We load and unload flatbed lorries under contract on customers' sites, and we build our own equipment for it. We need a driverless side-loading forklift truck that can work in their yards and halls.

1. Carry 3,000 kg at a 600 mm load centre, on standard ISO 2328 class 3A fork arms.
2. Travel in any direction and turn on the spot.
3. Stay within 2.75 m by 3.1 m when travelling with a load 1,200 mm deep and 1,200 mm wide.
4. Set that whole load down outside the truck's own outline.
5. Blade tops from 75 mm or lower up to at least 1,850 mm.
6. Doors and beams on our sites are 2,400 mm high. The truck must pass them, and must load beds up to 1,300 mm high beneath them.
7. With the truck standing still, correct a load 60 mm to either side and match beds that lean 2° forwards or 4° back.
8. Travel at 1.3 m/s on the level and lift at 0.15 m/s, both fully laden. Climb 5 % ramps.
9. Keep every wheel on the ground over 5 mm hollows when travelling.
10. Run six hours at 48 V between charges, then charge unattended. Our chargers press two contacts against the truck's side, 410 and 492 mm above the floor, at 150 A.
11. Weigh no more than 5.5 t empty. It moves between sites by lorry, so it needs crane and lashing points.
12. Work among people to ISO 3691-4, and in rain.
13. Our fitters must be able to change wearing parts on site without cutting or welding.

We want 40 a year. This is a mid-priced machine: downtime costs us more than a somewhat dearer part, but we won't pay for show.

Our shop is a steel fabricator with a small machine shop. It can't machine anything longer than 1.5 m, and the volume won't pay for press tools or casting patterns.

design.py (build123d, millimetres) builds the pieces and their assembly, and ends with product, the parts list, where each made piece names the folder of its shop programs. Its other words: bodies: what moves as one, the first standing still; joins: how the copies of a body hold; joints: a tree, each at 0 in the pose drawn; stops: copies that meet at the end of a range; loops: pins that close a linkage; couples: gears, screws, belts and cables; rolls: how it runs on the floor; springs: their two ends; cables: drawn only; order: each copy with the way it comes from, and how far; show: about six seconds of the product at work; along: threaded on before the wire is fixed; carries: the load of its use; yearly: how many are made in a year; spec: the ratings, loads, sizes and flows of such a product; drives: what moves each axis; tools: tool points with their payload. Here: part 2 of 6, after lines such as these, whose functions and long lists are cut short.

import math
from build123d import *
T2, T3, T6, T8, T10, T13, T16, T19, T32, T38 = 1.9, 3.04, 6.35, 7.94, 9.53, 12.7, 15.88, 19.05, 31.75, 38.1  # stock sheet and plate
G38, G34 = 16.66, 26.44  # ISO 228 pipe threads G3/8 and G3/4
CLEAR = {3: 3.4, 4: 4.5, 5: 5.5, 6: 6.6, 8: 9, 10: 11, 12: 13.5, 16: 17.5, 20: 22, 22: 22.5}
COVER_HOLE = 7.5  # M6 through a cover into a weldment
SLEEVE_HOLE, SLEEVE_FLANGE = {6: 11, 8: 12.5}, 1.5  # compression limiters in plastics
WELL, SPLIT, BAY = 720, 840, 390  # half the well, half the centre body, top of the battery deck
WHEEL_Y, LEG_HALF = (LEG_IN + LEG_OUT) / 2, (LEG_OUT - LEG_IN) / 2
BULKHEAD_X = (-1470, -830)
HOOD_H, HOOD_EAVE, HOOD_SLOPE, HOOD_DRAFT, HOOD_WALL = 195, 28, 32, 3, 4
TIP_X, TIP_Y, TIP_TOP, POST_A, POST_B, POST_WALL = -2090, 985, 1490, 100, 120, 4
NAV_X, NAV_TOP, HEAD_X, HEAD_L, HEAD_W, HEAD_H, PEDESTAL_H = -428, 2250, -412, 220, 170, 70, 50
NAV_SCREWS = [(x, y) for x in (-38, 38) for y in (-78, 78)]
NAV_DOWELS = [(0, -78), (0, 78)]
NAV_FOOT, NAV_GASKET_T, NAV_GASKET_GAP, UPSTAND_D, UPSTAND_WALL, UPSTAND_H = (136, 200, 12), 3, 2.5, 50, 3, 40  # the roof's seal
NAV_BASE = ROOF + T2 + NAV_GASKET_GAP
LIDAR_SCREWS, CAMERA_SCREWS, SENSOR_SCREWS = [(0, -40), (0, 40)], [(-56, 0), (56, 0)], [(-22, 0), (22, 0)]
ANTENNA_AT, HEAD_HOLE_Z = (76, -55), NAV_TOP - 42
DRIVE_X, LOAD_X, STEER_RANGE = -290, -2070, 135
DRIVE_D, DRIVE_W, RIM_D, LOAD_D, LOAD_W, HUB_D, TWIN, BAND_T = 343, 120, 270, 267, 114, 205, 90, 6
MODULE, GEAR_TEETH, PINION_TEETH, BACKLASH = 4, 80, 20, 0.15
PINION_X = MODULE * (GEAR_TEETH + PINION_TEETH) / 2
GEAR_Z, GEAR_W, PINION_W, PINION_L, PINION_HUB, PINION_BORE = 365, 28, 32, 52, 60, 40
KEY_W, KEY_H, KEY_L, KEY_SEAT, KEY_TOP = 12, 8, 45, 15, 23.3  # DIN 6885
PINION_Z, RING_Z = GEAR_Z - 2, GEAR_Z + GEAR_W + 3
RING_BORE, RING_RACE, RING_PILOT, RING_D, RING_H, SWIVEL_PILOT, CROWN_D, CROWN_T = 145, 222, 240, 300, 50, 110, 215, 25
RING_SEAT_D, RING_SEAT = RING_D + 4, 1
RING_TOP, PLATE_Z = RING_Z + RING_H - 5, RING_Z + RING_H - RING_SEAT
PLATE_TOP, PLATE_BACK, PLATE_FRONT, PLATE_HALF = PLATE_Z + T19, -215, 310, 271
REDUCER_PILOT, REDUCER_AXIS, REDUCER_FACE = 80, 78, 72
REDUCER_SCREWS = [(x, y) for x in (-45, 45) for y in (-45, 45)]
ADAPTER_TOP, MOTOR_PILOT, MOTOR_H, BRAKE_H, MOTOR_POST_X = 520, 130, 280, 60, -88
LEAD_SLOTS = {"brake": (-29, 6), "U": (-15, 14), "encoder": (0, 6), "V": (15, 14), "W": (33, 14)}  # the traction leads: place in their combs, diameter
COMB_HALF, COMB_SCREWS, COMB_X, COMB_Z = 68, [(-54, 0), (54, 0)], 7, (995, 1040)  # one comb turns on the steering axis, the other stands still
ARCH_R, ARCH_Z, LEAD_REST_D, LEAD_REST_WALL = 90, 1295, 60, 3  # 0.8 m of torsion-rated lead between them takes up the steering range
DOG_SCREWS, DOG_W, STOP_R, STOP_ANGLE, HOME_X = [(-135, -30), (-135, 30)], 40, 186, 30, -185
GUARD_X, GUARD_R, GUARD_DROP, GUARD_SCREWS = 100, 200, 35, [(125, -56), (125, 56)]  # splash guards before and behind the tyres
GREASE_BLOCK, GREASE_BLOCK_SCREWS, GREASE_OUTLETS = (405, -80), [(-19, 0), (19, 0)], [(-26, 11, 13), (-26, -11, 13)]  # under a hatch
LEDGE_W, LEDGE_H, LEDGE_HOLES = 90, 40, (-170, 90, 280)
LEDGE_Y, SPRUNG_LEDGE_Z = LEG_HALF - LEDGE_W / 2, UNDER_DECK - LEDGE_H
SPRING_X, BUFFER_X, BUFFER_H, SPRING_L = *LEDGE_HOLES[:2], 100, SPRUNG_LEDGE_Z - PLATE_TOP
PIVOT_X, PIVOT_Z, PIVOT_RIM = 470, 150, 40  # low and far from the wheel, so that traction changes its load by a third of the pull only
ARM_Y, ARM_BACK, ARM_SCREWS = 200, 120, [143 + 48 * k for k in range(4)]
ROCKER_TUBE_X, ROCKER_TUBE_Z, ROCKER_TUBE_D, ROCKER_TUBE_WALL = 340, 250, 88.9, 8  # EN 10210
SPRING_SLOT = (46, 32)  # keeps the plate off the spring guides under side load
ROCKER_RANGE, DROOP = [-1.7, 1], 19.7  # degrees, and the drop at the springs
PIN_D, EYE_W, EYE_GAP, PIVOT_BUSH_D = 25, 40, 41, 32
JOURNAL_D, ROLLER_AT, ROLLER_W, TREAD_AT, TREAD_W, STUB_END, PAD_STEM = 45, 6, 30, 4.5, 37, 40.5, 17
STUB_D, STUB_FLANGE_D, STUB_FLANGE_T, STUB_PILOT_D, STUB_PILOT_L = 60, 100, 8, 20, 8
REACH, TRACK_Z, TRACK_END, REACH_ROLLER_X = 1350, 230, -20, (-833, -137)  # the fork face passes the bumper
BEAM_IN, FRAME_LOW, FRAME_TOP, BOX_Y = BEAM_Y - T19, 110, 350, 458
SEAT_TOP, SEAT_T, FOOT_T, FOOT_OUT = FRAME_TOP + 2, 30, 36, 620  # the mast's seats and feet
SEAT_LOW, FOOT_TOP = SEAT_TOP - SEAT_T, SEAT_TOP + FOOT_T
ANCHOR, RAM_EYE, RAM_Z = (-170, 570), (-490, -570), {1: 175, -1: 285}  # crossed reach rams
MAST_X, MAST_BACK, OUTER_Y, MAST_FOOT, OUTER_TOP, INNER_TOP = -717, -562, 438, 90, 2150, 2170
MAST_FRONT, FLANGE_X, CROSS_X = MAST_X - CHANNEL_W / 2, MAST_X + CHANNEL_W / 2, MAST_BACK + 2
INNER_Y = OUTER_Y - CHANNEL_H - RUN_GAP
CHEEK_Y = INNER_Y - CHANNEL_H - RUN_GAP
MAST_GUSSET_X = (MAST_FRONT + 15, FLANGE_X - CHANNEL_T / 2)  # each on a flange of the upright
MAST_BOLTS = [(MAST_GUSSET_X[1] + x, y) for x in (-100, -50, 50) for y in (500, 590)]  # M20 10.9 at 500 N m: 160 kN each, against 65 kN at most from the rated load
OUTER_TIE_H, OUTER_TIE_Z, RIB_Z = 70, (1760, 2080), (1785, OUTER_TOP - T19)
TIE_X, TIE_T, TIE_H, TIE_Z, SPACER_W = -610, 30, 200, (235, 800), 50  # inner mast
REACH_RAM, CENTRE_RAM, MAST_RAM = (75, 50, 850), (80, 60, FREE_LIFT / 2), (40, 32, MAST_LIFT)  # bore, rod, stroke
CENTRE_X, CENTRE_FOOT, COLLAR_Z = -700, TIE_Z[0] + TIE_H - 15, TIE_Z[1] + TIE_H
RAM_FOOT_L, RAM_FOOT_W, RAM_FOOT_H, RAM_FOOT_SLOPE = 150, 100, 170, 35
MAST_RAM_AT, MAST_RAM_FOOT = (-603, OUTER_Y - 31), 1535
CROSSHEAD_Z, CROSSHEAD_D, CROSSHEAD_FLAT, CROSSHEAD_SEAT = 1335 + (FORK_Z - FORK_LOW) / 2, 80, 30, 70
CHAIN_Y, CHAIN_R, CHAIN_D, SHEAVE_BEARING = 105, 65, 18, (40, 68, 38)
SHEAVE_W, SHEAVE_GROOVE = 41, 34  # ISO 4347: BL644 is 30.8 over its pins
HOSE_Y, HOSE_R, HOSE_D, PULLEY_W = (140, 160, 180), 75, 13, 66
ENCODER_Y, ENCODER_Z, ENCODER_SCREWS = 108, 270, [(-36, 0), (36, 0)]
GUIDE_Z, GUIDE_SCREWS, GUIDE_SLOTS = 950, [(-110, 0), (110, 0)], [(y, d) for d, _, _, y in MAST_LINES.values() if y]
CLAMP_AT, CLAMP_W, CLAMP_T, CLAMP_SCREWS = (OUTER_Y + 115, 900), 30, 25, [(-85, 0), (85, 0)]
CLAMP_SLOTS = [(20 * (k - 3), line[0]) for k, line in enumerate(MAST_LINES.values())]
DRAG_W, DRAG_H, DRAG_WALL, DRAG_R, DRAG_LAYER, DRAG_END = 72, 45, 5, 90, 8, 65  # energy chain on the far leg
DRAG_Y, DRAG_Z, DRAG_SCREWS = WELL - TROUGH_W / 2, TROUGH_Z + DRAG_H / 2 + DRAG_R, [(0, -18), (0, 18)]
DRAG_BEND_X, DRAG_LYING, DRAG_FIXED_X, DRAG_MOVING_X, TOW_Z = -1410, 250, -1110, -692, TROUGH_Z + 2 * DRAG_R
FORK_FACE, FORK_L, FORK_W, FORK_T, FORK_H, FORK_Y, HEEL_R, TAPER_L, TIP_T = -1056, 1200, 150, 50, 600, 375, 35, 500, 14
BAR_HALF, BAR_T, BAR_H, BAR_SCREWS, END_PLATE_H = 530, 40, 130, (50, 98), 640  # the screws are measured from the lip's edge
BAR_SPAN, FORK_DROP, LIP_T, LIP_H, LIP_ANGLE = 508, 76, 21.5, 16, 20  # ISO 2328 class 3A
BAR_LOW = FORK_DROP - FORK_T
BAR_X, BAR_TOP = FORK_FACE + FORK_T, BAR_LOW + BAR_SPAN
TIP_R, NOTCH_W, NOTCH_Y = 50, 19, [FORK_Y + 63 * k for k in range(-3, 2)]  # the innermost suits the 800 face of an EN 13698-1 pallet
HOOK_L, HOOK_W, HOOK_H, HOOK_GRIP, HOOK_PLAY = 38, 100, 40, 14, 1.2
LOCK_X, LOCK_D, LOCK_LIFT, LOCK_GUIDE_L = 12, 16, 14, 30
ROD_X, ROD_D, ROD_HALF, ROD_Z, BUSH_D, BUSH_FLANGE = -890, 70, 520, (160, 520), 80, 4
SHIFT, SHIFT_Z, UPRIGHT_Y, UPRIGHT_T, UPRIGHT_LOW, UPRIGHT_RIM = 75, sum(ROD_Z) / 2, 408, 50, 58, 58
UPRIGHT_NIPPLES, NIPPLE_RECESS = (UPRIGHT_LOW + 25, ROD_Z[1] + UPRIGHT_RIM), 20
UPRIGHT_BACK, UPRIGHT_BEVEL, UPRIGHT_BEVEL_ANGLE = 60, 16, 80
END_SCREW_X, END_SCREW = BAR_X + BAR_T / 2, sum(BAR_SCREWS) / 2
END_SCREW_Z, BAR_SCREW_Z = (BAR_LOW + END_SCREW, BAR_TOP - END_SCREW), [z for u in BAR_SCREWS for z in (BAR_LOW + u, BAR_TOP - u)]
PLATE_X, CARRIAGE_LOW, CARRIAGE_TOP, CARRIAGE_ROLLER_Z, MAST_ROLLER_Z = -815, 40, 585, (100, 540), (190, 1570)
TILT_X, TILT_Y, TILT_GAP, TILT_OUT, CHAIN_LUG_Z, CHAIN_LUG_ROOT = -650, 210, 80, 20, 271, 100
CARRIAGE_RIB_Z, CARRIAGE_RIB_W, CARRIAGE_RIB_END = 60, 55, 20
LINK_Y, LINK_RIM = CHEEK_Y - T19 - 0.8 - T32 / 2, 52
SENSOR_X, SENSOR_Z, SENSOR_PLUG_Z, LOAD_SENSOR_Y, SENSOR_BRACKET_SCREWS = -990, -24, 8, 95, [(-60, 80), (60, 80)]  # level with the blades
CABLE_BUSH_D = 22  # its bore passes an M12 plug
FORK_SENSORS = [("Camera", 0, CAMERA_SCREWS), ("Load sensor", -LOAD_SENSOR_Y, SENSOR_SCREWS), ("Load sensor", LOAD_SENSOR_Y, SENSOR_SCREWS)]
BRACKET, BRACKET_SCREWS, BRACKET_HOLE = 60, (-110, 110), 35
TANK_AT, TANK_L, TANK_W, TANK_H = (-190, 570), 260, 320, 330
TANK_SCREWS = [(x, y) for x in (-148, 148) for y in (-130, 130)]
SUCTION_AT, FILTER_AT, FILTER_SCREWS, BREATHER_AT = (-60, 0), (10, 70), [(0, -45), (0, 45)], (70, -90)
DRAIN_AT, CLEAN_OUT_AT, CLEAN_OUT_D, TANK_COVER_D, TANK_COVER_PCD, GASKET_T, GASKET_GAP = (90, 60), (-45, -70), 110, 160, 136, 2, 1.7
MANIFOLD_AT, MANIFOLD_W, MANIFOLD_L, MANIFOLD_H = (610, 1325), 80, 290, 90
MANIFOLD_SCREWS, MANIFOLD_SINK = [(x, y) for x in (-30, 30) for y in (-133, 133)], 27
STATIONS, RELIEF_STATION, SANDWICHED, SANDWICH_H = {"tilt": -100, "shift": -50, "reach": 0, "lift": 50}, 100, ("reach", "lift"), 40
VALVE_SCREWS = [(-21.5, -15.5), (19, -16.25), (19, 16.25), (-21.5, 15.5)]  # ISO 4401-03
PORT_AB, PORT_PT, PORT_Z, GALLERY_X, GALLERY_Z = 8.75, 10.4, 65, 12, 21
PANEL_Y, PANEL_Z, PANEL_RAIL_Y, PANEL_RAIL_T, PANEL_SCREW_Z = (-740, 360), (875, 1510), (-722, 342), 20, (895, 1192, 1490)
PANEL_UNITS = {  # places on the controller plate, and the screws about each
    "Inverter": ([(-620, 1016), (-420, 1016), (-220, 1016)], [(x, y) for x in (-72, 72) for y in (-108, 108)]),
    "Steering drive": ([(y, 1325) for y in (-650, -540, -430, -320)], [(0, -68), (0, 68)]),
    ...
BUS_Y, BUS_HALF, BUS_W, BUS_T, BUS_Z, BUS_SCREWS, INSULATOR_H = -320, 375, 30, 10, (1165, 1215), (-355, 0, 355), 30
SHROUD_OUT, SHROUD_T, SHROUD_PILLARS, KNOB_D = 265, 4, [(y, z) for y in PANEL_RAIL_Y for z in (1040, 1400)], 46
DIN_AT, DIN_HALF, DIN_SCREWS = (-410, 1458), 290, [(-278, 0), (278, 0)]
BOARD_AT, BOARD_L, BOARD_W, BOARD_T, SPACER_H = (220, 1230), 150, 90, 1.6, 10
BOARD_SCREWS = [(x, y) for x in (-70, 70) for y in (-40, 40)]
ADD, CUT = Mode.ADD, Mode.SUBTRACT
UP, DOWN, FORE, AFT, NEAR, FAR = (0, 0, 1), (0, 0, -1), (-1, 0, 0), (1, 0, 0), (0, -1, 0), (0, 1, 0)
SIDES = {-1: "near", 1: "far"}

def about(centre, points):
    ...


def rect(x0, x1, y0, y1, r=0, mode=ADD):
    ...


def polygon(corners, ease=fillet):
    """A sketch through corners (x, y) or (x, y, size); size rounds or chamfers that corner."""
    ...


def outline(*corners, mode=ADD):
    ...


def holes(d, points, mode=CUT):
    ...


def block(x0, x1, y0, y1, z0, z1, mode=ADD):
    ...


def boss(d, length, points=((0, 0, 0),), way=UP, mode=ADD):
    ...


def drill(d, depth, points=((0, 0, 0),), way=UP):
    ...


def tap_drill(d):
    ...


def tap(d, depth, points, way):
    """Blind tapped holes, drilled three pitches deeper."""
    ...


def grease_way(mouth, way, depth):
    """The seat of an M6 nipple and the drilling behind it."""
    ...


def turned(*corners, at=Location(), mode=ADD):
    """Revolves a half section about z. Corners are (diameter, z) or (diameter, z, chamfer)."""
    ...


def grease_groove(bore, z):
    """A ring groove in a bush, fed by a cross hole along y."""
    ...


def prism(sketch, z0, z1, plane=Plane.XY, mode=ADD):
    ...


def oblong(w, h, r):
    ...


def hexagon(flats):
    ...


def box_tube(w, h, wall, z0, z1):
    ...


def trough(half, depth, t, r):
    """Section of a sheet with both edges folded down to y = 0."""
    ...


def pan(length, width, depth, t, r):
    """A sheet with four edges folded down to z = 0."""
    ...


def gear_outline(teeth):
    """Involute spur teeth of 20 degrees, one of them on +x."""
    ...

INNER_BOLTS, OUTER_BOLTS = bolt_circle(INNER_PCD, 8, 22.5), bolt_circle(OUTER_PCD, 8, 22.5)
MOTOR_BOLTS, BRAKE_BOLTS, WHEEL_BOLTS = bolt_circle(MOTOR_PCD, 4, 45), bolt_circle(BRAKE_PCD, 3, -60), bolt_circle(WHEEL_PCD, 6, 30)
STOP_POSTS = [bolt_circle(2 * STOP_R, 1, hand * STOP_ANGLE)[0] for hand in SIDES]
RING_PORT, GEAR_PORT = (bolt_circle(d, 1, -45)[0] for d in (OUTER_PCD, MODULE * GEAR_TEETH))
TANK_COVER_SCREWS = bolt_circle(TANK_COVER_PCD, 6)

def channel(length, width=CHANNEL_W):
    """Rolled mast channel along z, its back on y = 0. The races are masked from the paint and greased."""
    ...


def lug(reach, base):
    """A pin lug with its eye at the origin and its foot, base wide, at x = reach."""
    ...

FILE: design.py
def gusset(base, height, t):
    with BuildPart() as part:
        with BuildSketch(Plane.XZ):
            outline((10, 0), (base, 0), (base, 10), (8, height), (0, height), (0, 10))
        extrude(amount=t / 2, both=True)
    return part.part


def make_long_gusset():
    return gusset(105, 660, T6)


def make_short_gusset():
    return gusset(55, 520, T6)


def make_tip_cap():
    with BuildPart() as part:
        with BuildSketch():
            RectangleRounded(POST_A + 10, POST_B + 10, 12)
            holes(5, LIDAR_SCREWS)
            holes(24, [(0, 0)])
        extrude(amount=T6)
    return part.part


def make_navigation_post():
    with BuildPart() as part:
        box_tube(POST_B, POST_A, POST_WALL, 0, NAV_TOP - T3 - NAV_BASE - T10)
        drill(25, POST_WALL, [(POST_B / 2, -4, HEAD_HOLE_Z - NAV_BASE - T10)], FORE)  # leads from the head
        drill(6, POST_WALL, [(-POST_B / 2, 0, 10)], AFT)  # weep hole
    return part.part


def make_navigation_foot():
    with BuildPart() as part:
        with BuildSketch():
            RectangleRounded(*NAV_FOOT)
            holes(CLEAR[12], NAV_SCREWS)
            holes(8.1, NAV_DOWELS)
            holes(60, [(0, 0)])
        extrude(amount=T10)
    return part.part


def make_roof_gasket():  # washers in its four holes limit the squeeze and carry the post
    with BuildPart() as part:
        with BuildSketch():
            RectangleRounded(*NAV_FOOT)
            holes(WASHERS[12][0] + 1, NAV_SCREWS)
            holes(8, NAV_DOWELS)
            holes(UPSTAND_D, [(0, 0)])
        extrude(amount=NAV_GASKET_T)
    return part.part


def make_sensor_head():
    with BuildPart() as part:
        pan(HEAD_L, HEAD_W, HEAD_H, T3, 3)
        with BuildSketch(Plane.XY.offset(HEAD_H)):
            Circle(25)
            holes(22, [ANTENNA_AT], ADD)
        extrude(amount=-T3, mode=CUT)
    return part.part


def make_camera_plate():  # closes the head behind the post
    with BuildPart() as part:
        with BuildSketch():
            Rectangle(HEAD_W - 2, 50)
            holes(5, CAMERA_SCREWS)
            holes(12, [(0, -12)])
        extrude(amount=T6)
    return part.part


def make_pedestal():
    with BuildPart() as part:
        with BuildSketch():
            Circle(54)
            Circle(50, mode=CUT)
        extrude(amount=PEDESTAL_H - T6)
    return part.part


def make_pedestal_cap():
    with BuildPart() as part:
        with BuildSketch():
            Circle(58)
            holes(5, LIDAR_SCREWS)
            holes(24, [(0, 0)])
        extrude(amount=T6)
    return part.part


# ---------------------------------------------------------------- wheel modules
def module_plate():
    """The slewing ring's seat is milled in one set-up with both bores."""
    with BuildPart() as part:
        with BuildSketch():
            rect(PLATE_BACK, PLATE_FRONT, -PLATE_HALF, PLATE_HALF, 5)
            rect(PINION_X, GREASE_BLOCK[0] + 30, GREASE_BLOCK[1] - 22, GREASE_BLOCK[1] + 22, 5)
            holes(5, about(GREASE_BLOCK, GREASE_BLOCK_SCREWS))
            holes(CLEAR[12], [RING_PORT])
            holes(8, [GEAR_PORT])
            holes(RING_PILOT, [(0, 0)])
            holes(REDUCER_PILOT, [(PINION_X, 0)])
            holes(CLEAR[12], OUTER_BOLTS)
            holes(16, STOP_POSTS)
            holes(8, about((PINION_X, 0), REDUCER_SCREWS))
            holes(18, [(HOME_X, 0)])
            holes(CLEAR[6], FIXTURE_HOLES)
        extrude(amount=T19)
        drill(RING_SEAT_D, RING_SEAT)
    return part.part


FIXTURE_HOLES = [(x, y) for x in (-130, 130) for y in (-130, 130)]  # hold a module plate while its seats are cut


def make_load_plate():
    with BuildPart() as part:
        add(module_plate())
        drill(CLEAR[16] + 1.5, T19, [(x, side * LEDGE_Y) for x in LEDGE_HOLES for side in SIDES])
        for side in SIDES:  # passes the scanner shelf on its way in
            split(bisect_by=Plane((PLATE_BACK, side * (PLATE_HALF - 52), 0), z_dir=(1, -side, 0)))
    return part.part


def make_rocker_plate():
    with BuildPart() as part:
        add(module_plate())
        with BuildSketch():
            holes(CLEAR[16], [(x, side * ARM_Y) for x in ARM_SCREWS for side in SIDES], ADD)
            with Locations(*((SPRING_X, side * LEDGE_Y) for side in SIDES)):
                SlotOverall(*SPRING_SLOT)
        extrude(amount=T19, mode=CUT)
    return part.part


ARM_FIXTURE = [(170, 385), (295, 385), (ROCKER_TUBE_X, ROCKER_TUBE_Z), (400, 160)]  # hold a rocker arm while it is milled; the third vents the tube


def make_rocker_arm():
    top, low, end = PIVOT_Z + PIVOT_RIM, PIVOT_Z - PIVOT_RIM, PIVOT_X + PIVOT_RIM
    with BuildPart() as part:
        with BuildSketch(Plane.XZ):
            outline((ARM_BACK, PLATE_Z), (PLATE_FRONT, PLATE_Z), (PLATE_FRONT, PLATE_Z - 20, 20), (PIVOT_X - 35, top, 20), (end, top, 25), (end, low, 25), (PIVOT_X - 70, low, 40), (ARM_BACK, PLATE_Z - 50, 20))
            holes(PIVOT_BUSH_D, [(PIVOT_X, PIVOT_Z)])
            holes(CLEAR[6], ARM_FIXTURE)
        extrude(amount=T38 / 2, both=True)
        tap(16, 30, [(x, 0, PLATE_Z) for x in ARM_SCREWS], DOWN)
        grease_way((PIVOT_X, 0, top), DOWN, PIVOT_RIM)
    return part.part


def make_rocker_tube():
    """Ties the arms against the pull of sideways travel; 8 mm fillets all round, with the arms bolted to one jig plate"""
    return disc(ROCKER_TUBE_D, ROCKER_TUBE_D - 2 * ROCKER_TUBE_WALL, 2 * ARM_Y - T38)


def make_rocker_lug():
    return lug(DRIVE_X - PIVOT_X - BULKHEAD_X[1] - T13 / 2, 120)


def make_pivot_bush():
    bore, seat, half = PIN_D + 0.1, PIVOT_BUSH_D + 0.08, EYE_W / 2
    with BuildPart() as part:
        turned((bore, -half, 0.5), (seat, -half, 0.8), (seat, half, 0.8), (bore, half, 0.5))
        grease_groove(bore, 0)
    return part.part


def clevis_pin(gap):
    """Headed pin through two lugs, with a DIN 471 groove."""
    d, grip = PIN_D - 0.05, gap + 2 * T16 + 0.5
    with BuildPart() as part:
        turned((0, 5), (32, 5, 1), (32, 0), (d, 0), (d, -grip), (23.9, -grip), (23.9, -grip - 1.3), (d, -grip - 1.3), (d, -grip - 5, 1), (0, -grip - 5))
    return part.part


def make_clevis_pin():
    return clevis_pin(EYE_GAP)


def make_tilt_pin():
    return clevis_pin(TILT_GAP)


def make_spring_guide():
    """Its head centres the spring; the washer under it ends the droop."""
    end = -SPRING_L - T19 - DROOP
    with BuildPart() as part:
        turned((CLEAR[16], 0), (36, 0, 1), (36, -25, 3), (24, -25), (24, end, 0.5), (CLEAR[16], end))
    return part.part


def disc(d, bore, t):
    with BuildPart() as part:
        with BuildSketch():
            Circle(d / 2)
            Circle(bore / 2, mode=CUT)
        extrude(amount=t)
    return part.part


def make_droop_stop():
    return disc(48, CLEAR[16], T8)


def make_steering_gear():
    top = RING_Z - GEAR_Z
    with BuildPart() as part:
        prism(gear_outline(GEAR_TEETH), 0, GEAR_W)
        turned((0, GEAR_W), (CROWN_D, GEAR_W), (CROWN_D, top), (RING_BORE - 0.05, top), (RING_BORE - 0.05, top + 5, 1), (0, top + 5))
        drill(SWIVEL_PILOT, top + 5)
        drill(CLEAR[12], top, INNER_BOLTS)
        tap(10, 16, DOG_SCREWS, UP)
        tap(8, 16, [(end * x, y) for x, y in GUARD_SCREWS for end in SIDES], UP)
    return part.part


def make_steering_pinion():
    with BuildPart() as part:
        prism(gear_outline(PINION_TEETH), 0, PINION_W)
        boss(PINION_HUB, PINION_L)
        drill(PINION_BORE, PINION_L)
        chamfer(part.edges().filter_by(GeomType.CIRCLE).filter_by(lambda edge: edge.is_closed and edge.radius < KEY_TOP), 0.5)
        block(0, KEY_TOP, -KEY_W / 2, KEY_W / 2, 0, PINION_L, CUT)  # DIN 6885 keyway
    return part.part


def make_pinion_retainer():
    return disc(54, CLEAR[8], T6)


def make_steering_dog():
    """Its tongue trips the home switch and meets a stop post about 2.5 degrees past either end of the range."""
    half = [(-206, DOG_W / 2, 4), (-158, DOG_W / 2, 6), (-158, 45, 12), (-111, 45, 4)]
    with BuildPart() as part:
        with BuildSketch():
            outline(*half, *((x, -y, r) for x, y, r in half[::-1]))
            holes(CLEAR[10], DOG_SCREWS)
        extrude(amount=-T13)
    return part.part


def make_splash_guard():  # turns with the wheel and keeps what the tyre throws off the teeth
    with BuildPart() as part:
        with BuildSketch() as sketch:
            Circle(GUARD_R)
            rect(-GUARD_R, GUARD_X, -GUARD_R, GUARD_R, mode=CUT)
            fillet(sketch.vertices().group_by(Axis.X)[0], 10)
            holes(CLEAR[8], GUARD_SCREWS)
        extrude(amount=-T3)
    return part.part


def make_stop_post():
    with BuildPart() as part:
        turned((CLEAR[16], 0), (40, 0, 0.5), (40, GEAR_Z - T13 - PLATE_Z, 0.5), (CLEAR[16], GEAR_Z - T13 - PLATE_Z))
    return part.part


def make_motor_adapter():
    top, pilot = ADAPTER_TOP - RING_TOP, RING_BORE - 0.05
    with BuildPart() as part:
        turned((MOTOR_PILOT, -5, 0.5), (pilot, -5, 1), (pilot, 0), (210, 0, 1), (210, top - 20), (270, top - 20, 1), (270, top, 1), (MOTOR_PILOT, top, 1))
        with Locations(*((x, y, top) for x, y in INNER_BOLTS)):
            CounterBoreHole(CLEAR[12] / 2, 10, 20)
        drill(10, 20, [(x, y, top) for x, y in MOTOR_BOLTS], DOWN)
    return part.part


def make_lead_bracket():  # straddles the encoder under two of the brake's screws
    comb_z, r = COMB_Z[0] - ADAPTER_TOP - MOTOR_H - BRAKE_H, 6.5
    top, toe = comb_z + CLAMP_W / 2, 48
    with BuildPart() as part:
        prism(polygon([(COMB_X, top), (COMB_X, 0, r + T6), (toe, 0), (toe, T6), (COMB_X + T6, T6, r), (COMB_X + T6, top)]), -COMB_HALF, COMB_HALF, Plane.XZ)
        prism(oblong(72, 100, 10), 0, toe, Plane.YZ, CUT)
        drill(CLEAR[8], T6, BRAKE_BOLTS[:2])
        drill(8, T6, [(COMB_X, y, comb_z) for y, _ in COMB_SCREWS], AFT)
    return part.part


def make_lead_arm():
    with BuildPart() as part:
        with BuildSketch():
            rect(SPLIT - WHEEL_Y, COMB_HALF, -25, 25)
            holes(8, COMB_SCREWS)
        extrude(amount=-T10)
    return part.part


def make_lead_rest():  # carries the crown of the leads' arch
    return disc(LEAD_REST_D, LEAD_REST_D - 2 * LEAD_REST_WALL, WHEEL_Y + COMB_HALF - SPLIT)


def make_lead_comb():
    return comb(COMB_HALF, LEAD_SLOTS.values(), COMB_SCREWS)


WEB_FACE, WEB_T, HUB_PILOT = -10, 25, 80  # drive wheel, along its axle from the middle of the tread


def make_drive_rim():
    half, back = DRIVE_W / 2, WEB_FACE - WEB_T
    with BuildPart() as part:
        turned((HUB_PILOT, back, 1), (230, back), (230, -half, 1), (RIM_D, -half, 2), (RIM_D, half, 2), (230, half, 1), (230, WEB_FACE), (HUB_PILOT, WEB_FACE, 1))
        drill(CLEAR[12], WEB_T, [(x, y, back) for x, y in WHEEL_BOLTS])
    return part.part


def make_swivel_crown():
    pilot = SWIVEL_PILOT - 0.05
    with BuildPart() as part:
        turned((0, -CROWN_T), (CROWN_D, -CROWN_T, 1), (CROWN_D, 0, 1), (pilot, 0), (pilot, 8, 1), (0, 8))
        drill(12, CROWN_T, INNER_BOLTS, DOWN)
    return part.part


AXLE_SEAT, WHEEL_BEARING = 60, (50, 90, 20)  # 6210


def make_swivel_web():
    with BuildPart() as part:
        block(-60, 60, -25, 25, -60, GEAR_Z - CROWN_T - LOAD_D / 2)
        drill(AXLE_SEAT, 50, [(0, -25, 0)], FAR)
    return part.part


def make_load_axle():
    shoulder, journal, d = TWIN - LOAD_W / 2, TWIN + LOAD_W / 2 - 1, WHEEL_BEARING[0]
    half = [(AXLE_SEAT + 0.1, shoulder, 1), (d, shoulder), (d, journal, 0.8), (42.5, journal), (42.5, journal + 3), (45, journal + 3), (45, journal + 15, 1.2), (0, journal + 15)]
    with BuildPart() as part:
        turned(*half, *((c[0], -c[1], *c[2:]) for c in half[::-1]))
    return part.part


def make_load_hub():
    half, seat, width = LOAD_W / 2, WHEEL_BEARING[1] - 0.02, WHEEL_BEARING[2]
    with BuildPart() as part:
        turned((seat, -half, 1), (HUB_D, -half, 2), (HUB_D, half, 2), (seat, half, 1), (seat, half - width), (82, half - width), (82, width - half), (seat, width - half))
    return part.part


def make_bearing_spacer():
    half = LOAD_W / 2 - WHEEL_BEARING[2]
    with BuildPart() as part:
        turned((50.3, -half, 0.5), (59, -half, 0.5), (59, half, 0.5), (50.3, half, 0.5))
    return part.part


# ---------------------------------------------------------------- reach frame and mast
def stub_journal():
    """Corners of a roller's seat, its DIN 471 groove and the bore for a thrust pad."""
    clip, seat, floor = ROLLER_AT + ROLLER_W, JOURNAL_D + 0.015, STUB_END - PAD_STEM - 1  # m6
    return [(seat, ROLLER_AT), (seat, clip), (42.5, clip), (42.5, clip + 1.85), (seat, clip + 1.85), (seat, STUB_END, 0.8), (20, STUB_END, 0.5), (20, floor), (0, floor)]


def make_roller_stub():  # pressed into its bored seat from behind; a 7 mm fillet runs round the flange
    spigot, back = STUB_D + 0.06, -T19 - STUB_FLANGE_T  # s6
    with BuildPart() as part:
        turned((0, back), (STUB_FLANGE_D, back, 0.5), (STUB_FLANGE_D, -T19), (spigot, -T19), (spigot, ROLLER_AT, 1), *stub_journal())
    return part.part


def make_mast_stub():  # its pilot ends inside the upright's web; a 4 mm fillet runs round the collar
    pilot = STUB_PILOT_D - 0.1
    with BuildPart() as part:
        turned((0, -STUB_PILOT_L), (pilot, -STUB_PILOT_L, 1), (pilot, 0), (62, 0), (62, ROLLER_AT, 0.5), *stub_journal())
    return part.part


def make_thrust_pad():  # rubs on the channel's web
    with BuildPart() as part:
        turned((0, -PAD_STEM), (20.07, -PAD_STEM, 0.8), (20.07, 0), (38, 0), (38, 3, 1), (0, 3))
    return part.part


BEAM_FIXTURE = [(x, TRACK_Z) for x in (-740, -470, -230)]  # hold a reach beam while it is bored


def make_reach_beam():
    front, back = REACH_ROLLER_X[0] - 65, REACH_ROLLER_X[1] + 65
    with BuildPart() as part:
        with BuildSketch(Plane.XZ):
            outline((front, TRACK_Z - 60, 30), (MAST_FRONT - 30, FRAME_LOW), (CROSS_X + 50, FRAME_LOW), (back, TRACK_Z - 60, 30),
                    (back, TRACK_Z + 60, 30), (CROSS_X + 50, FRAME_TOP), (MAST_FRONT - 30, FRAME_TOP), (front, TRACK_Z + 60, 30))
            holes(STUB_D, [(x, TRACK_Z) for x in REACH_ROLLER_X])
            holes(CLEAR[6], BEAM_FIXTURE)
        extrude(amount=T19 / 2, both=True)
    return part.part


def make_reach_cross_plate():
    with BuildPart() as part:
        with BuildSketch(Plane.YZ):
            rect(-BEAM_IN, BEAM_IN, FRAME_LOW, FRAME_TOP)
        extrude(amount=T19)
    return part.part


def make_seat_front():  # notched over the flange of the front stub
    half = (BEAM_IN - BOX_Y) / 2
    with BuildPart() as part:
        with BuildSketch(Plane.YZ):
            rect(-half, half, FRAME_LOW, SEAT_LOW)
            rect(half - STUB_FLANGE_T, half, TRACK_Z - STUB_FLANGE_D / 2, TRACK_Z + STUB_FLANGE_D / 2, mode=CUT)
        extrude(amount=T19 / 2, both=True)
    return part.part


def make_seat_web():
    with BuildPart() as part:
        with BuildSketch(Plane.XZ):
            rect(MAST_FRONT + T19, CROSS_X, FRAME_LOW, SEAT_LOW)
        extrude(amount=T19 / 2, both=True)
    return part.part


def make_mast_seat():  # both seats stand proud of the frame and are faced in one set-up after welding
    with BuildPart() as part:
        with BuildSketch():
            rect(MAST_FRONT, CROSS_X, BOX_Y, BEAM_IN)
            holes(20, MAST_BOLTS)
        extrude(amount=SEAT_T / 2, both=True)
    return part.part


def make_reach_lug():
    return lug(RAM_EYE[0] - CROSS_X - T19, 110)


def make_outer_upright():
    return channel(OUTER_TOP - MAST_FOOT)


def make_inner_upright():
    with BuildPart() as part:
        add(channel(INNER_TOP - MAST_FOOT))
        drill(STUB_PILOT_D, STUB_PILOT_L + 1, [(0, 0, z - MAST_FOOT) for z in MAST_ROLLER_Z], FAR)  # blind, so the pads' track is unbroken
    return part.part


def make_mast_side():
    with BuildPart() as part:
        with BuildSketch(Plane.XZ):
            rect(MAST_FRONT, MAST_BACK, MAST_FOOT, OUTER_TOP)
        extrude(amount=T10 / 2, both=True)
    return part.part


def make_mast_sill():  # the inner mast rests on it
    with BuildPart() as part:
        with BuildSketch():
            rect(MAST_FRONT + 20, FLANGE_X, -OUTER_Y, OUTER_Y)
        extrude(amount=-T19)
    return part.part


def make_outer_tie():
    with BuildPart() as part:
        with BuildSketch(Plane.YZ):
            rect(-OUTER_Y, OUTER_Y, 0, OUTER_TIE_H)
        extrude(amount=-T13)
    return part.part


def make_mast_rib():
    inner, outer, back = OUTER_Y + T10, OUTER_Y + 45, MAST_BACK + 22
    with BuildPart() as part:
        with BuildSketch():
            outline((MAST_FRONT, inner), (MAST_FRONT, outer, 12), (back, outer, 30), (back, -outer, 30), (MAST_FRONT, -outer, 12), (MAST_FRONT, -inner), (MAST_BACK, -inner), (MAST_BACK, inner))
        extrude(amount=T19)
    return part.part


def make_mast_foot():  # faced; the pair is bolted to one jig plate while the mast is welded
    with BuildPart() as part:
        with BuildSketch():
            rect(MAST_FRONT, MAST_BACK, OUTER_Y + T10, FOOT_OUT)
            holes(CLEAR[20], MAST_BOLTS)
        extrude(amount=FOOT_T / 2, both=True)
    return part.part


def make_mast_gusset():  # 10 mm fillets on both faces
    return gusset(170, TOW_Z - T10 - FOOT_TOP, T16)


def make_tow_arm():  # takes the energy chain along; its neck lies on the rear gusset, between the foot's screws
    root, pad, neck = OUTER_Y + T10 - DRAG_Y, DRAG_W / 2 - 6, MAST_GUSSET_X[1] - DRAG_MOVING_X
    with BuildPart() as part:
        with BuildSketch():
            outline((neck - 30, root), (neck + 30, root), (neck + 30, pad, 20), (-DRAG_END / 2, pad, 5), (-DRAG_END / 2, -pad, 5), (neck - 30, -pad, 15))
            holes(5, DRAG_SCREWS)
        extrude(amount=-T10)
    return part.part


def make_clamp_arm():
    with BuildPart() as part:
        with BuildSketch():
            rect(OUTER_Y + T10 - CLAMP_AT[0], 100, -30, 30)
            holes(8, CLAMP_SCREWS)
        extrude(amount=-T13)
    return part.part


def ram_shelf(hole, t):
    with BuildPart() as part:
        with BuildSketch():
            rect(FLANGE_X - MAST_RAM_AT[0], 36, MAST_RAM_AT[1] - OUTER_Y, OUTER_Y - MAST_RAM_AT[1])
            holes(hole, [(0, 0)])
        extrude(amount=-t)
    return part.part


def make_ram_bracket():
    return ram_shelf(CLEAR[12], T19)


def make_ram_steady():
    return ram_shelf(barrel_d(MAST_RAM) + 1, T6)


def make_tie_spacer():
    with BuildPart() as part:
        block(FLANGE_X - TIE_X, 0, -SPACER_W / 2, SPACER_W / 2, 0, TIE_H)
    return part.part


def make_lower_tie():
    with BuildPart() as part:
        block(0, TIE_T, -INNER_Y, INNER_Y, 0, TIE_H)
        tap(5, 10, [(0, side * ENCODER_Y + u, ENCODER_Z - TIE_Z[0]) for side in SIDES for u, _ in ENCODER_SCREWS], AFT)
    return part.part


def make_middle_tie():
    with BuildPart() as part:
        block(0, TIE_T, -INNER_Y, INNER_Y, 0, TIE_H)
        tap(8, 16, [(TIE_T, y, GUIDE_Z - TIE_Z[1]) for y, _ in GUIDE_SCREWS], FORE)
    return part.part


def make_ram_foot():  # a 12 mm fillet runs all round it on the tie's face
    back = TIE_X - CENTRE_X
    nose = RAM_FOOT_H - RAM_FOOT_L * math.tan(math.radians(RAM_FOOT_SLOPE))
    with BuildPart() as part:
        with BuildSketch(Plane.XZ):
            outline((back, 0), (back - RAM_FOOT_L, 0), (back - RAM_FOOT_L, -nose), (back, -RAM_FOOT_H))
        extrude(amount=RAM_FOOT_W / 2, both=True)
        drill(25, 18, [(0, 0)], DOWN)
    return part.part


def make_ram_collar():  # steadies the centre ram and anchors both chains
    back = TIE_X + TIE_T - 10 - CENTRE_X
    with BuildPart() as part:
        with BuildSketch():
            outline((back, -136), (back, 136), (35, 136, 10), (35, 66, 10), (-66, 66, 50), (-66, -66, 50), (35, -66, 10), (35, -136, 10))
            holes(barrel_d(CENTRE_RAM) + 0.6, [(0, 0)])
            rect(0, 68, -17, 17, 5, CUT)  # lets the ram's ports pass
            holes(CLEAR[20], [(CHAIN_R, side * CHAIN_Y) for side in SIDES])
        extrude(amount=T19)
        drill(10, 25, [(-66, 0, T19 / 2)], AFT)
    return part.part


def make_mast_head():
    half, back, gap = OUTER_Y + 30, MAST_BACK - 3, CHEEK_Y - 10
    with BuildPart() as part:
        with BuildSketch():
            outline((MAST_FRONT - 10, gap, 8), (MAST_FRONT - 10, half, 15), (back, half, 15), (back, -half, 15), (MAST_FRONT - 10, -half, 15), (MAST_FRONT - 10, -gap, 8), (TIE_X - 2, -gap, 30), (TIE_X - 2, gap, 30))
            holes(CLEAR[12], [(MAST_RAM_AT[0], side * MAST_RAM_AT[1]) for side in SIDES])
        extrude(amount=T19)
    return part.part


SHEAVE_CLIP, PULLEY_CLIP = CHAIN_Y + SHEAVE_BEARING[2] / 2, HOSE_Y[1] + PULLEY_W / 2 + 0.5
ROD_SPIGOT = (40, 20)  # top of the centre ram's rod


def make_crosshead():
    d, shoulder, end = SHEAVE_BEARING[0], CHAIN_Y - SHEAVE_BEARING[2] / 2, PULLEY_CLIP + 6
    half = [(CROSSHEAD_D, shoulder - 6, 1), (48, shoulder - 6), (48, shoulder), (d, shoulder)]
    for clip in (SHEAVE_CLIP, PULLEY_CLIP):  # DIN 471 grooves
        half += [(d, clip), (37.5, clip), (37.5, clip + 1.85), (d, clip + 1.85)]
    half += [(d, end, 1), (0, end)]
    with BuildPart() as part:
        turned(*half, *((c[0], -c[1], *c[2:]) for c in half[::-1]))
        for side in SIDES:
            block(-CROSSHEAD_D, CROSSHEAD_D, side * CROSSHEAD_FLAT, side * CROSSHEAD_D, -CROSSHEAD_SEAT / 2, CROSSHEAD_SEAT / 2, CUT)
        drill(ROD_SPIGOT[0], ROD_SPIGOT[1] + 1, [(0, CROSSHEAD_FLAT, 0)], NEAR)
        drill(CLEAR[12], 2 * CROSSHEAD_FLAT, [(0, CROSSHEAD_FLAT, 0)], NEAR)
    return part.part


def make_chain_sheave():
    seat, tread, rim = SHEAVE_BEARING[1] - 0.05, 2 * CHAIN_R - CHAIN_D, 2 * CHAIN_R + 6
    half = [(tread, SHEAVE_GROOVE / 2), (rim, SHEAVE_GROOVE / 2, 1.5), (rim, SHEAVE_W / 2, 0.5), (seat, SHEAVE_W / 2, 0.8)]
    with BuildPart() as part:
        turned(*half, *((c[0], -c[1], *c[2:]) for c in half[::-1]))
    return part.part


def make_hose_pulley():
    bore, tread, rim, half = SHEAVE_BEARING[0] + 0.3, 2 * HOSE_R - HOSE_D, 2 * HOSE_R + 8, PULLEY_W / 2
    grooves = [(d, y - HOSE_Y[1] + z) for y in HOSE_Y for d, z in ((rim, -7.5), (tread, -7.5), (tread, 7.5), (rim, 7.5))]
    with BuildPart() as part:
        turned((bore, -half, 0.8), (rim, -half, 1), *grooves, (rim, half, 1), (bore, half, 0.8))
    return part.part


def comb(half, slots, screws):
    """A bar that closes on hoses and cables"""
    with BuildPart() as part:
        block(-half, half, -CLAMP_W / 2, CLAMP_W / 2, 0, CLAMP_T)
        for x, d in slots:
            block(x - d / 2, x + d / 2, -CLAMP_W / 2, CLAMP_W / 2, 0, d, CUT)
        drill(SLEEVE_HOLE[8], CLAMP_T, screws)
    return part.part


def make_hose_guide():
    return comb(200, GUIDE_SLOTS, GUIDE_SCREWS)


def make_hose_clamp():
    return comb(100, CLAMP_SLOTS, CLAMP_SCREWS)


# ---------------------------------------------------------------- carriage and forks
CHEEK_FIXTURE = [(-780, 250), (-700, 400), (-800, 480)]  # hold a cheek while it is bored


def make_carriage_cheek():
    """Its nose carries the upper guide rod, and lower down takes the shift ram's thrust from the tilt link."""
    back, chin, top = FLANGE_X - 15, SHIFT_Z - 60, sum(CARRIAGE_ROLLER_Z) - CARRIAGE_LOW
    with BuildPart() as part:
        with BuildSketch(Plane.XZ):
            outline((PLATE_X, CARRIAGE_LOW), (back, CARRIAGE_LOW, 20), (back, top, 20), (PLATE_X + T19 + 20, top, 20), (PLATE_X + T19, CARRIAGE_TOP),
                    (ROD_X - 63, CARRIAGE_TOP, 50), (ROD_X - 30, chin, 20), (PLATE_X, chin, 20))
            rect(ROD_X - 70, ROD_X + 30, SHIFT_Z - 18, SHIFT_Z + 18, 17, CUT)  # the shift rod swings in it
            holes(STUB_D, [(MAST_X, z) for z in CARRIAGE_ROLLER_Z])
            holes(BUSH_D, [(ROD_X, ROD_Z[1])])
            holes(CLEAR[6], CHEEK_FIXTURE)
        extrude(amount=T19 / 2, both=True)
        grease_way((ROD_X, 0, CARRIAGE_TOP), DOWN, CARRIAGE_TOP - ROD_Z[1])
    return part.part


def make_carriage_plate():
    with BuildPart() as part:
        with BuildSketch(Plane.YZ):
            rect(T19 - CHEEK_Y, CHEEK_Y - T19, CARRIAGE_LOW, CARRIAGE_TOP)
            rect(-205, 205, 385, 485, 20, CUT)  # hoses
            with Locations(*((side * TILT_Y, ROD_Z[0]) for side in SIDES)):
                RectangleRounded(TILT_GAP, 104, 10, mode=CUT)
        extrude(amount=T19)
    return part.part


def make_carriage_rib():  # carries the tilt rams' thrust across the plate to the cheeks, on a 10 mm fillet each side
    with BuildPart() as part:
        with BuildSketch():
            outline((0, -CHEEK_Y), (0, CHEEK_Y), (-CARRIAGE_RIB_END, CHEEK_Y), (-CARRIAGE_RIB_W, TILT_Y), (-CARRIAGE_RIB_W, -TILT_Y), (-CARRIAGE_RIB_END, -CHEEK_Y))
        extrude(amount=T19)
    return part.part

def make_tilt_lug():
    return lug(TILT_X - PLATE_X - T19, 130)


def make_chain_lug():
    root, anchor = PLATE_X + T19, CENTRE_X - CHAIN_R
    with BuildPart() as part:
        with BuildSketch():
            outline((root, -CHAIN_LUG_ROOT / 2), (anchor, -30), (CENTRE_X + 12, -30, 15), (CENTRE_X + 12, 30, 15), (anchor, 30), (root, CHAIN_LUG_ROOT / 2))
            holes(CLEAR[20], [(anchor, 0)])
        extrude(amount=T19)
    return part.part


BUSH_BORE, BUSH_SEAT, BUSH_RIM = ROD_D + 0.15, BUSH_D + 0.1, BUSH_D + 10  # pressing closes the bore by 0.09
ROD_GROUND = ROD_D - 0.08  # before 0.02 a side of hard chrome
ROD_PROFILE = [(ROD_D - 0.9, -ROD_HALF), (ROD_GROUND, 4 - ROD_HALF), (ROD_GROUND, ROD_HALF - 4), (ROD_D - 0.9, ROD_HALF)]


def make_rod_bush():
    with BuildPart() as part:
        turned((BUSH_BORE, -19, 0.8), (BUSH_SEAT, -19, 0.8), (BUSH_SEAT, 0), (BUSH_RIM, 0), (BUSH_RIM, BUSH_FLANGE, 0.5), (BUSH_BORE, BUSH_FLANGE, 0.8))
        grease_groove(BUSH_BORE, -9.5)
    return part.part


def make_slide_bush():
    """Bell-mouthed, so that the loaded rod may bend in it, with a DIN 471 groove"""
    mouth, clip, middle = BUSH_BORE + 0.8, -UPRIGHT_T, -UPRIGHT_T / 2
    with BuildPart() as part:
        turned((mouth, clip - 8, 0.8), (BUSH_SEAT, clip - 8, 0.8), (BUSH_SEAT, clip - 2.65), (76.5, clip - 2.65), (76.5, clip), (BUSH_SEAT, clip), (BUSH_SEAT, 0), (BUSH_RIM, 0),
               (BUSH_RIM, BUSH_FLANGE, 0.5), (mouth, BUSH_FLANGE, 0.8), (BUSH_BORE, middle + 14), (BUSH_BORE, middle - 14))
        grease_groove(BUSH_BORE, middle)
    return part.part


def make_guide_rod():
    with BuildPart() as part:
        turned((0, -ROD_HALF), *ROD_PROFILE, (0, ROD_HALF))
        drill(CLEAR[12], ROD_D, [(0, -ROD_D / 2, side * LINK_Y) for side in SIDES], FAR)  # the cross screws stand on its neutral axis
    return part.part


def make_tilt_link():
    half = (ROD_Z[1] - ROD_Z[0]) / 2
    with BuildPart() as part:
        with BuildSketch(Plane.XZ):
            RectangleRounded(2 * LINK_RIM, 2 * (half + LINK_RIM), 40)
            holes(ROD_D, [(0, -half), (0, half)])
            holes(45, [(0, 0)])
        extrude(amount=T32 / 2, both=True)
        drill(10, LINK_RIM, [(-LINK_RIM, 0, 0)], AFT)
        for side in SIDES:
            drill(CLEAR[12], LINK_RIM, [(0, 0, side * (half + LINK_RIM))], (0, 0, -side))
            tap(12, ROD_D / 2 + 27, [(0, 0, side * half)], (0, 0, -side))
    return part.part


def make_slide_upright():  # its heel is bevelled to clear the mast with the laden forks tilted down
    half, front, low = (ROD_Z[1] - ROD_Z[0]) / 2, BAR_X + BAR_T - ROD_X, UPRIGHT_LOW - SHIFT_Z
    rise = UPRIGHT_BEVEL * math.tan(math.radians(UPRIGHT_BEVEL_ANGLE))
    with BuildPart() as part:
        with BuildSketch(Plane.XZ):
            outline((front, low), (UPRIGHT_BACK - UPRIGHT_BEVEL, low), (UPRIGHT_BACK, low + rise), (UPRIGHT_BACK, half + UPRIGHT_RIM), (front, half + UPRIGHT_RIM))
        extrude(amount=UPRIGHT_T / 2, both=True)
        drill(BUSH_D, UPRIGHT_T, [(0, -UPRIGHT_T / 2, z) for z in (-half, half)], FAR)
        drill(CLEAR[12], UPRIGHT_T, [(0, -UPRIGHT_T / 2, 0)], FAR)
        tap(16, 20, [(front, 0, z - SHIFT_Z) for z in BAR_SCREW_Z], AFT)
        drill(NIPPLE_RECESS, UPRIGHT_NIPPLES[0] - UPRIGHT_LOW, [(0, 0, low)])  # the lower nipple is sunk, out of the floor's reach
        for side, nipple, rod in zip(SIDES, UPRIGHT_NIPPLES, ROD_Z):
            grease_way((0, 0, nipple - SHIFT_Z), (0, 0, -side), abs(nipple - rod))
    return part.part


def lip_foot(height):
    return LIP_T + height * math.tan(math.radians(LIP_ANGLE))


def fork_bar():
    """A carriage bar with its lip's edge on the y axis."""
    with BuildPart() as part:
        with BuildSketch(Plane.XZ):
            outline((0, 0), (LIP_T, 0), (lip_foot(LIP_H), -LIP_H, 1.5), (BAR_T, -LIP_H), (BAR_T, -BAR_H), (0, -BAR_H))
        extrude(amount=BAR_HALF, both=True)
        screws = [(0, side * UPRIGHT_Y, -u) for side in SIDES for u in BAR_SCREWS]
        drill(CLEAR[16], BAR_T, screws, AFT)
        drill(26, 17, screws, AFT)
        for side in SIDES:
            tap(12, 24, [(BAR_T / 2, side * BAR_HALF, -END_SCREW)], (0, -side, 0))
    return part.part


def make_upper_bar():
    with BuildPart() as part:
        add(fork_bar())
        with Locations(*((BAR_T / 2, side * y, 0) for side in SIDES for y in NOTCH_Y)):
            Box(BAR_T, NOTCH_W, 2 * HOOK_GRIP, mode=CUT)
    return part.part


def make_lower_bar():
    with BuildPart() as part:
        add(fork_bar())
        tap(8, 14, [(BAR_T, y, BAR_LOW - z) for y, z in SENSOR_BRACKET_SCREWS], FORE)
    return part.part


def make_sensor_bracket():
    back, nose, top, r = BAR_X + BAR_T, SENSOR_X - 20, SENSOR_BRACKET_SCREWS[0][1] + 15, 6.5
    section = [(back, top), (back, SENSOR_Z, r), (nose, SENSOR_Z), (nose, SENSOR_Z - T6), (back + T6, SENSOR_Z - T6, r + T6), (back + T6, top)]
    with BuildPart() as part:
        prism(polygon(section), -LOAD_SENSOR_Y - 33, LOAD_SENSOR_Y + 33, Plane.XZ)
        drill(CLEAR[8], T6, [(back, y, z) for y, z in SENSOR_BRACKET_SCREWS], AFT)
        drill(CABLE_BUSH_D, T6, [(back, y, SENSOR_PLUG_Z) for _, y, _ in FORK_SENSORS], AFT)
        drill(5, T6, [(SENSOR_X, y + u, SENSOR_Z) for _, y, screws in FORK_SENSORS for u, _ in screws], DOWN)
    return part.part


def make_end_plate():  # keeps the fork on the bars
    with BuildPart() as part:
        with BuildSketch(Plane.XZ):
            outline((FORK_FACE + 5, 0, 15), (ROD_X - 30, 0, 15), (ROD_X, 80, 15), (ROD_X, END_PLATE_H, 15), (FORK_FACE + 5, END_PLATE_H, 15))
            holes(CLEAR[12], [(END_SCREW_X, z) for z in END_SCREW_Z])
            holes(ROD_D + 10, [(ROD_X, z) for z in ROD_Z])
        extrude(amount=T10 / 2, both=True)
    return part.part


def hook_claw(lip, way):
    """Corners of a hook where it closes round a bar's lip; way is 1 if the claw points up."""
    return [(FORK_T + LIP_T + HOOK_PLAY, lip, 1.5), (FORK_T + lip_foot(HOOK_GRIP) + HOOK_PLAY, lip + way * HOOK_GRIP), (FORK_T + HOOK_L, lip + way * HOOK_GRIP)]


def make_fork():  # bought with its hooks
    with BuildPart() as part:
        with BuildSketch(Plane.XZ):
            outline((-FORK_L, 0), (-FORK_L, -TIP_T), (TAPER_L - FORK_L, -FORK_T), (FORK_T, -FORK_T, HEEL_R + FORK_T), (FORK_T, FORK_H), (0, FORK_H), (0, 0, HEEL_R))
        extrude(amount=FORK_W / 2, both=True)
        with BuildSketch():
            rect(-FORK_L, FORK_T + 2 * TIP_R, -FORK_W / 2, FORK_W / 2, TIP_R)  # rounded tips lead into the pallet
        extrude(amount=FORK_H, both=True, mode=Mode.INTERSECT)
        with BuildSketch(Plane.XZ):
            for lip, back, way in ((BAR_TOP, FORK_H, -1), (BAR_LOW - 0.5, BAR_LOW - HOOK_H, 1)):
                outline((FORK_T / 2, back), (FORK_T / 2, lip), *hook_claw(lip, way), (FORK_T + HOOK_L, back, 10))
        extrude(amount=HOOK_W / 2, both=True)
        drill(24, LOCK_GUIDE_L + 5, [(FORK_T + LOCK_X, 0, FORK_H)], DOWN)
        drill(LOCK_D + 0.5, FORK_H - BAR_TOP, [(FORK_T + LOCK_X, 0, FORK_H)], DOWN)
    return part.part


def make_lock_guide():
    with BuildPart() as part:
        turned((LOCK_D + 0.2, -LOCK_GUIDE_L), (24, -LOCK_GUIDE_L, 1.5), (24, 0), (LOCK_D + 0.2, 0))
        prism(hexagon(27), 0, 8)
        drill(10.2, 8)
    return part.part


def make_lock_pin():  # the spring in its guide holds it in a notch of the upper bar
    tip = BAR_TOP - HOOK_GRIP + 2 - FORK_H
    with BuildPart() as part:
        turned((0, tip), (LOCK_D, tip, 1.5), (LOCK_D, -LOCK_LIFT), (10, -LOCK_LIFT), (10, 8), (18, 8), (14, 22), (30, 26), (30, 34, 3), (0, 34))
    return part.part


# ---------------------------------------------------------------- hydraulics and electrics
def make_tank_base():
    with BuildPart() as part:
        with BuildSketch():
            RectangleRounded(TANK_L + 64, TANK_W + 16, 10)
            holes(COVER_HOLE, TANK_SCREWS)
            holes(G34, [SUCTION_AT])
            holes(G38, [DRAIN_AT])
        extrude(amount=T10)
    return part.part


def make_tank_shell():
    with BuildPart() as part:
        prism(trough(TANK_W / 2, TANK_L - T3, T3, 4), 0, TANK_H)
    return part.part


def make_tank_end():
    with BuildPart() as part:
        with BuildSketch(Plane.XZ):
            rect(-TANK_W / 2 - 5, TANK_W / 2 + 5, 0, TANK_H)
        extrude(amount=T3)
    return part.part


def make_tank_lid():
    with BuildPart() as part:
        with BuildSketch():
            RectangleRounded(TANK_L + 16, TANK_W + 16, 10)
            holes(66, [FILTER_AT])
            holes(8, about(FILTER_AT, FILTER_SCREWS))
            holes(G34, [BREATHER_AT])
            holes(CLEAN_OUT_D, [CLEAN_OUT_AT])
            holes(6, about(CLEAN_OUT_AT, TANK_COVER_SCREWS))
        extrude(amount=T10)
    return part.part


def make_tank_cover():
    with BuildPart() as part:
        with BuildSketch():
            Circle(TANK_COVER_D / 2)
            holes(CLEAR[6], TANK_COVER_SCREWS)
        extrude(amount=T6)
    return part.part


def make_manifold():
    """Four valve stations and the relief valve's, between a pressure gallery (-x) and a return gallery (+x)."""
    drop, stations = MANIFOLD_H - GALLERY_Z, [*STATIONS.values(), RELIEF_STATION]
    with BuildPart() as part:
        block(-MANIFOLD_W / 2, MANIFOLD_W / 2, -MANIFOLD_L / 2, MANIFOLD_L / 2, 0, MANIFOLD_H)
        with Locations(*((x, y, MANIFOLD_H) for x, y in MANIFOLD_SCREWS)):
            CounterBoreHole(CLEAR[6] / 2, 5.5, MANIFOLD_SINK)
        for side in SIDES:
            drill(tap_drill(G38), MANIFOLD_L, [(side * GALLERY_X, -MANIFOLD_L / 2, GALLERY_Z)], FAR)
            drill(G38, 14, [(hand * GALLERY_X, side * MANIFOLD_L / 2, GALLERY_Z) for hand in SIDES], (0, -side, 0))
            ports = [(side * MANIFOLD_W / 2, y, PORT_Z) for y in STATIONS.values()]
            tap(G38, 14, ports, (-side, 0, 0))
            drill(9, MANIFOLD_W / 2 - 5, ports, (-side, 0, 0))
            drill(7, MANIFOLD_H - PORT_Z, [(side * PORT_AB, y, MANIFOLD_H) for y in STATIONS.values()], DOWN)
            drill(7, drop + 5, [(side * GALLERY_X, y + side * PORT_PT, GALLERY_Z) for y in stations], (-side * GALLERY_X, 0, drop))
        tap(5, 12, [(u, y + v, MANIFOLD_H) for y in stations for u, v in VALVE_SCREWS], DOWN)
    return part.part


def make_battery_guide():
    with BuildPart() as part:
        block(-180, 180, -10, 10, 0, 30)
    return part.part


def make_battery_bracket():
    with BuildPart() as part:
        with BuildSketch():
            outline((0, 0), (BRACKET, 0), (BRACKET, 6), (6, 6), (6, BRACKET), (0, BRACKET))
        extrude(amount=140, both=True)
        drill(CLEAR[10], 6, [(BRACKET_HOLE, 0, z) for z in BRACKET_SCREWS], FAR)
        drill(CLEAR[10], 6, [(0, BRACKET_HOLE, z / 2) for z in BRACKET_SCREWS], AFT)
    return part.part


def make_controller_plate():
    with BuildPart() as part:
        with BuildSketch():
            rect(*PANEL_Y, *PANEL_Z, 10)
            holes(10, [(y, z) for y in PANEL_RAIL_Y for z in PANEL_SCREW_Z])
            holes(5, [p for places, screws in PANEL_UNITS.values() for place in places for p in about(place, screws)] + about(DIN_AT, DIN_SCREWS))
            holes(8, [(BUS_Y + y, z) for y in BUS_SCREWS for z in BUS_Z] + SHROUD_PILLARS)
            holes(3, about(BOARD_AT, BOARD_SCREWS))
        extrude(amount=-T10)
    return part.part


def make_shroud_pillar():
    with BuildPart() as part:
        boss(20, SHROUD_OUT)
        tap(8, 20, [(0, 0, 0)], UP)
        tap(6, 12, [(0, 0, SHROUD_OUT)], DOWN)
    return part.part


def make_shroud():  # stands before every live stud and bar; only the isolator's knob comes through
    with BuildPart() as part:
        with BuildSketch():
            rect(*PANEL_Y, *PANEL_Z, 10)
            holes(SLEEVE_HOLE[6], SHROUD_PILLARS)
            holes(KNOB_D + 4, PANEL_UNITS["Isolator"][0])
        extrude(amount=SHROUD_T)
    return part.part


FEED_BOLT, INVERTER_TAPS, BRANCH_TAP, STEERING_TAPS, CONTROL_TAP = (300,), (-300, -100, 100), (160,), (-250, -190, -50, 30), (225,)
BOTH_POLES = {"feed": (185, 12, FEED_BOLT), "Inverter": (70, 8, INVERTER_TAPS)}  # section, screw, places
BUS_LEADS = [{**BOTH_POLES, "charge": (35, 8, BRANCH_TAP), "Steering drive": (6, 6, STEERING_TAPS), "Converter": (6, 6, CONTROL_TAP)}, {**BOTH_POLES, "Fuse block": (35, 8, BRANCH_TAP)}]


def make_bus_bar():
    with BuildPart() as part:
        block(-BUS_HALF, BUS_HALF, -BUS_W / 2, BUS_W / 2, 0, BUS_T)
        for d, places in ((CLEAR[8], BUS_SCREWS), (CLEAR[12], FEED_BOLT), (8, INVERTER_TAPS + BRANCH_TAP), (6, STEERING_TAPS + CONTROL_TAP)):
            drill(d, BUS_T, [(y, 0) for y in places])
    return part.part


def make_valve_board():
    with BuildPart() as part:
        with BuildSketch():
            Rectangle(BOARD_L, BOARD_W)
            holes(3.2, BOARD_SCREWS)
        extrude(amount=BOARD_T)
    return part.part


# ---------------------------------------------------------------- standard parts
CAP_HEADS = {3: (5.5, 2.5), 4: (7, 3), 5: (8.5, 4), 6: (10, 5), 8: (13, 6), 10: (16, 8), 12: (18, 10), 16: (24, 14), 20: (30, 17)}  # ISO 4762: head, key
BUTTON_HEADS = {4: (7.6, 2.2, 2.5), 5: (9.5, 2.75, 3), 6: (10.5, 3.3, 4), 8: (14, 4.4, 5)}  # ISO 7380: head, height, key
NUTS = {5: (8, 4.7), 8: (13, 6.8), 12: (18, 10.8), 20: (30, 18)}  # ISO 4032: flats, height
WASHERS = {12: (24, 13, 2.5), 20: (37, 21, 3)}  # ISO 7089: outside, bore, thickness
CIRCLIPS = {25: (23.9, 1.2), 40: (37.5, 1.75), 45: (42.5, 1.75), 80: (76.5, 2.5)}  # DIN 471: groove, thickness


def make_cap_screw(d, length):
    head, key = CAP_HEADS[d]
    with BuildPart() as part:
        turned((0, -length), (d, -length, 0.4), (d, 0), (head, 0), (head, d, d / 10), (0, d))
        prism(hexagon(key), 0.45 * d, d, mode=CUT)
    return part.part


def make_button_screw(d, length):
    head, height, key = BUTTON_HEADS[d]
    with BuildPart() as part:
        turned((0, -length), (d, -length, 0.4), (d, 0), (head, 0), (head, 0.2 * height), (0.82 * head, 0.65 * height), (0.5 * head, height), (0, height))
        prism(hexagon(key), 0.3 * height, height, mode=CUT)
    return part.part


def make_countersunk_screw(d, length):
    with BuildPart() as part:
        turned((0, -length), (d, -length, 0.4), (d, -0.62 * d), (2.24 * d - 0.02, 0), (0, 0))
        prism(hexagon(BUTTON_HEADS[d][2]), -0.45 * d, 0, mode=CUT)
    return part.part


def make_set_screw(d, length):
    with BuildPart() as part:
        turned((0, -length), (d, -length, 1.5), (d, 0, 0.5), (0, 0))
        prism(hexagon(d / 2), -0.6 * d, 0, mode=CUT)
    return part.part


def make_nut(d):
    with BuildPart() as part:
        prism(hexagon(NUTS[d][0]), 0, NUTS[d][1])
        drill(d, NUTS[d][1])
    return part.part


def make_washer(d):
    return disc(*WASHERS[d])


SEAL_RING_T = 1.5


def make_bonded_seal():
    return disc(20, 12.7, SEAL_RING_T)


def make_circlip(d):
    groove, t = CIRCLIPS[d]
    with BuildPart() as part:
        with BuildSketch():
            Circle(0.58 * d + 0.5)
            Circle(groove / 2, mode=CUT)
            rect(0, d, -1.5, 1.5, mode=CUT)
        extrude(amount=t)
    return part.part


def make_panel_nut():
    with BuildPart() as part:
        prism(hexagon(27), 0, 5)
        drill(22, 5)
    return part.part


def sleeve(d, length):
    """Flanged compression limiter for a screw of size d."""
    with BuildPart() as part:
        turned((d + 0.4, -length), (d + 3, -length, 0.3), (d + 3, 0), (d + 12, 0), (d + 12, SLEEVE_FLANGE), (d + 0.4, SLEEVE_FLANGE))
    return part.part


def make_hood_sleeve():
    return sleeve(6, HOOD_WALL)
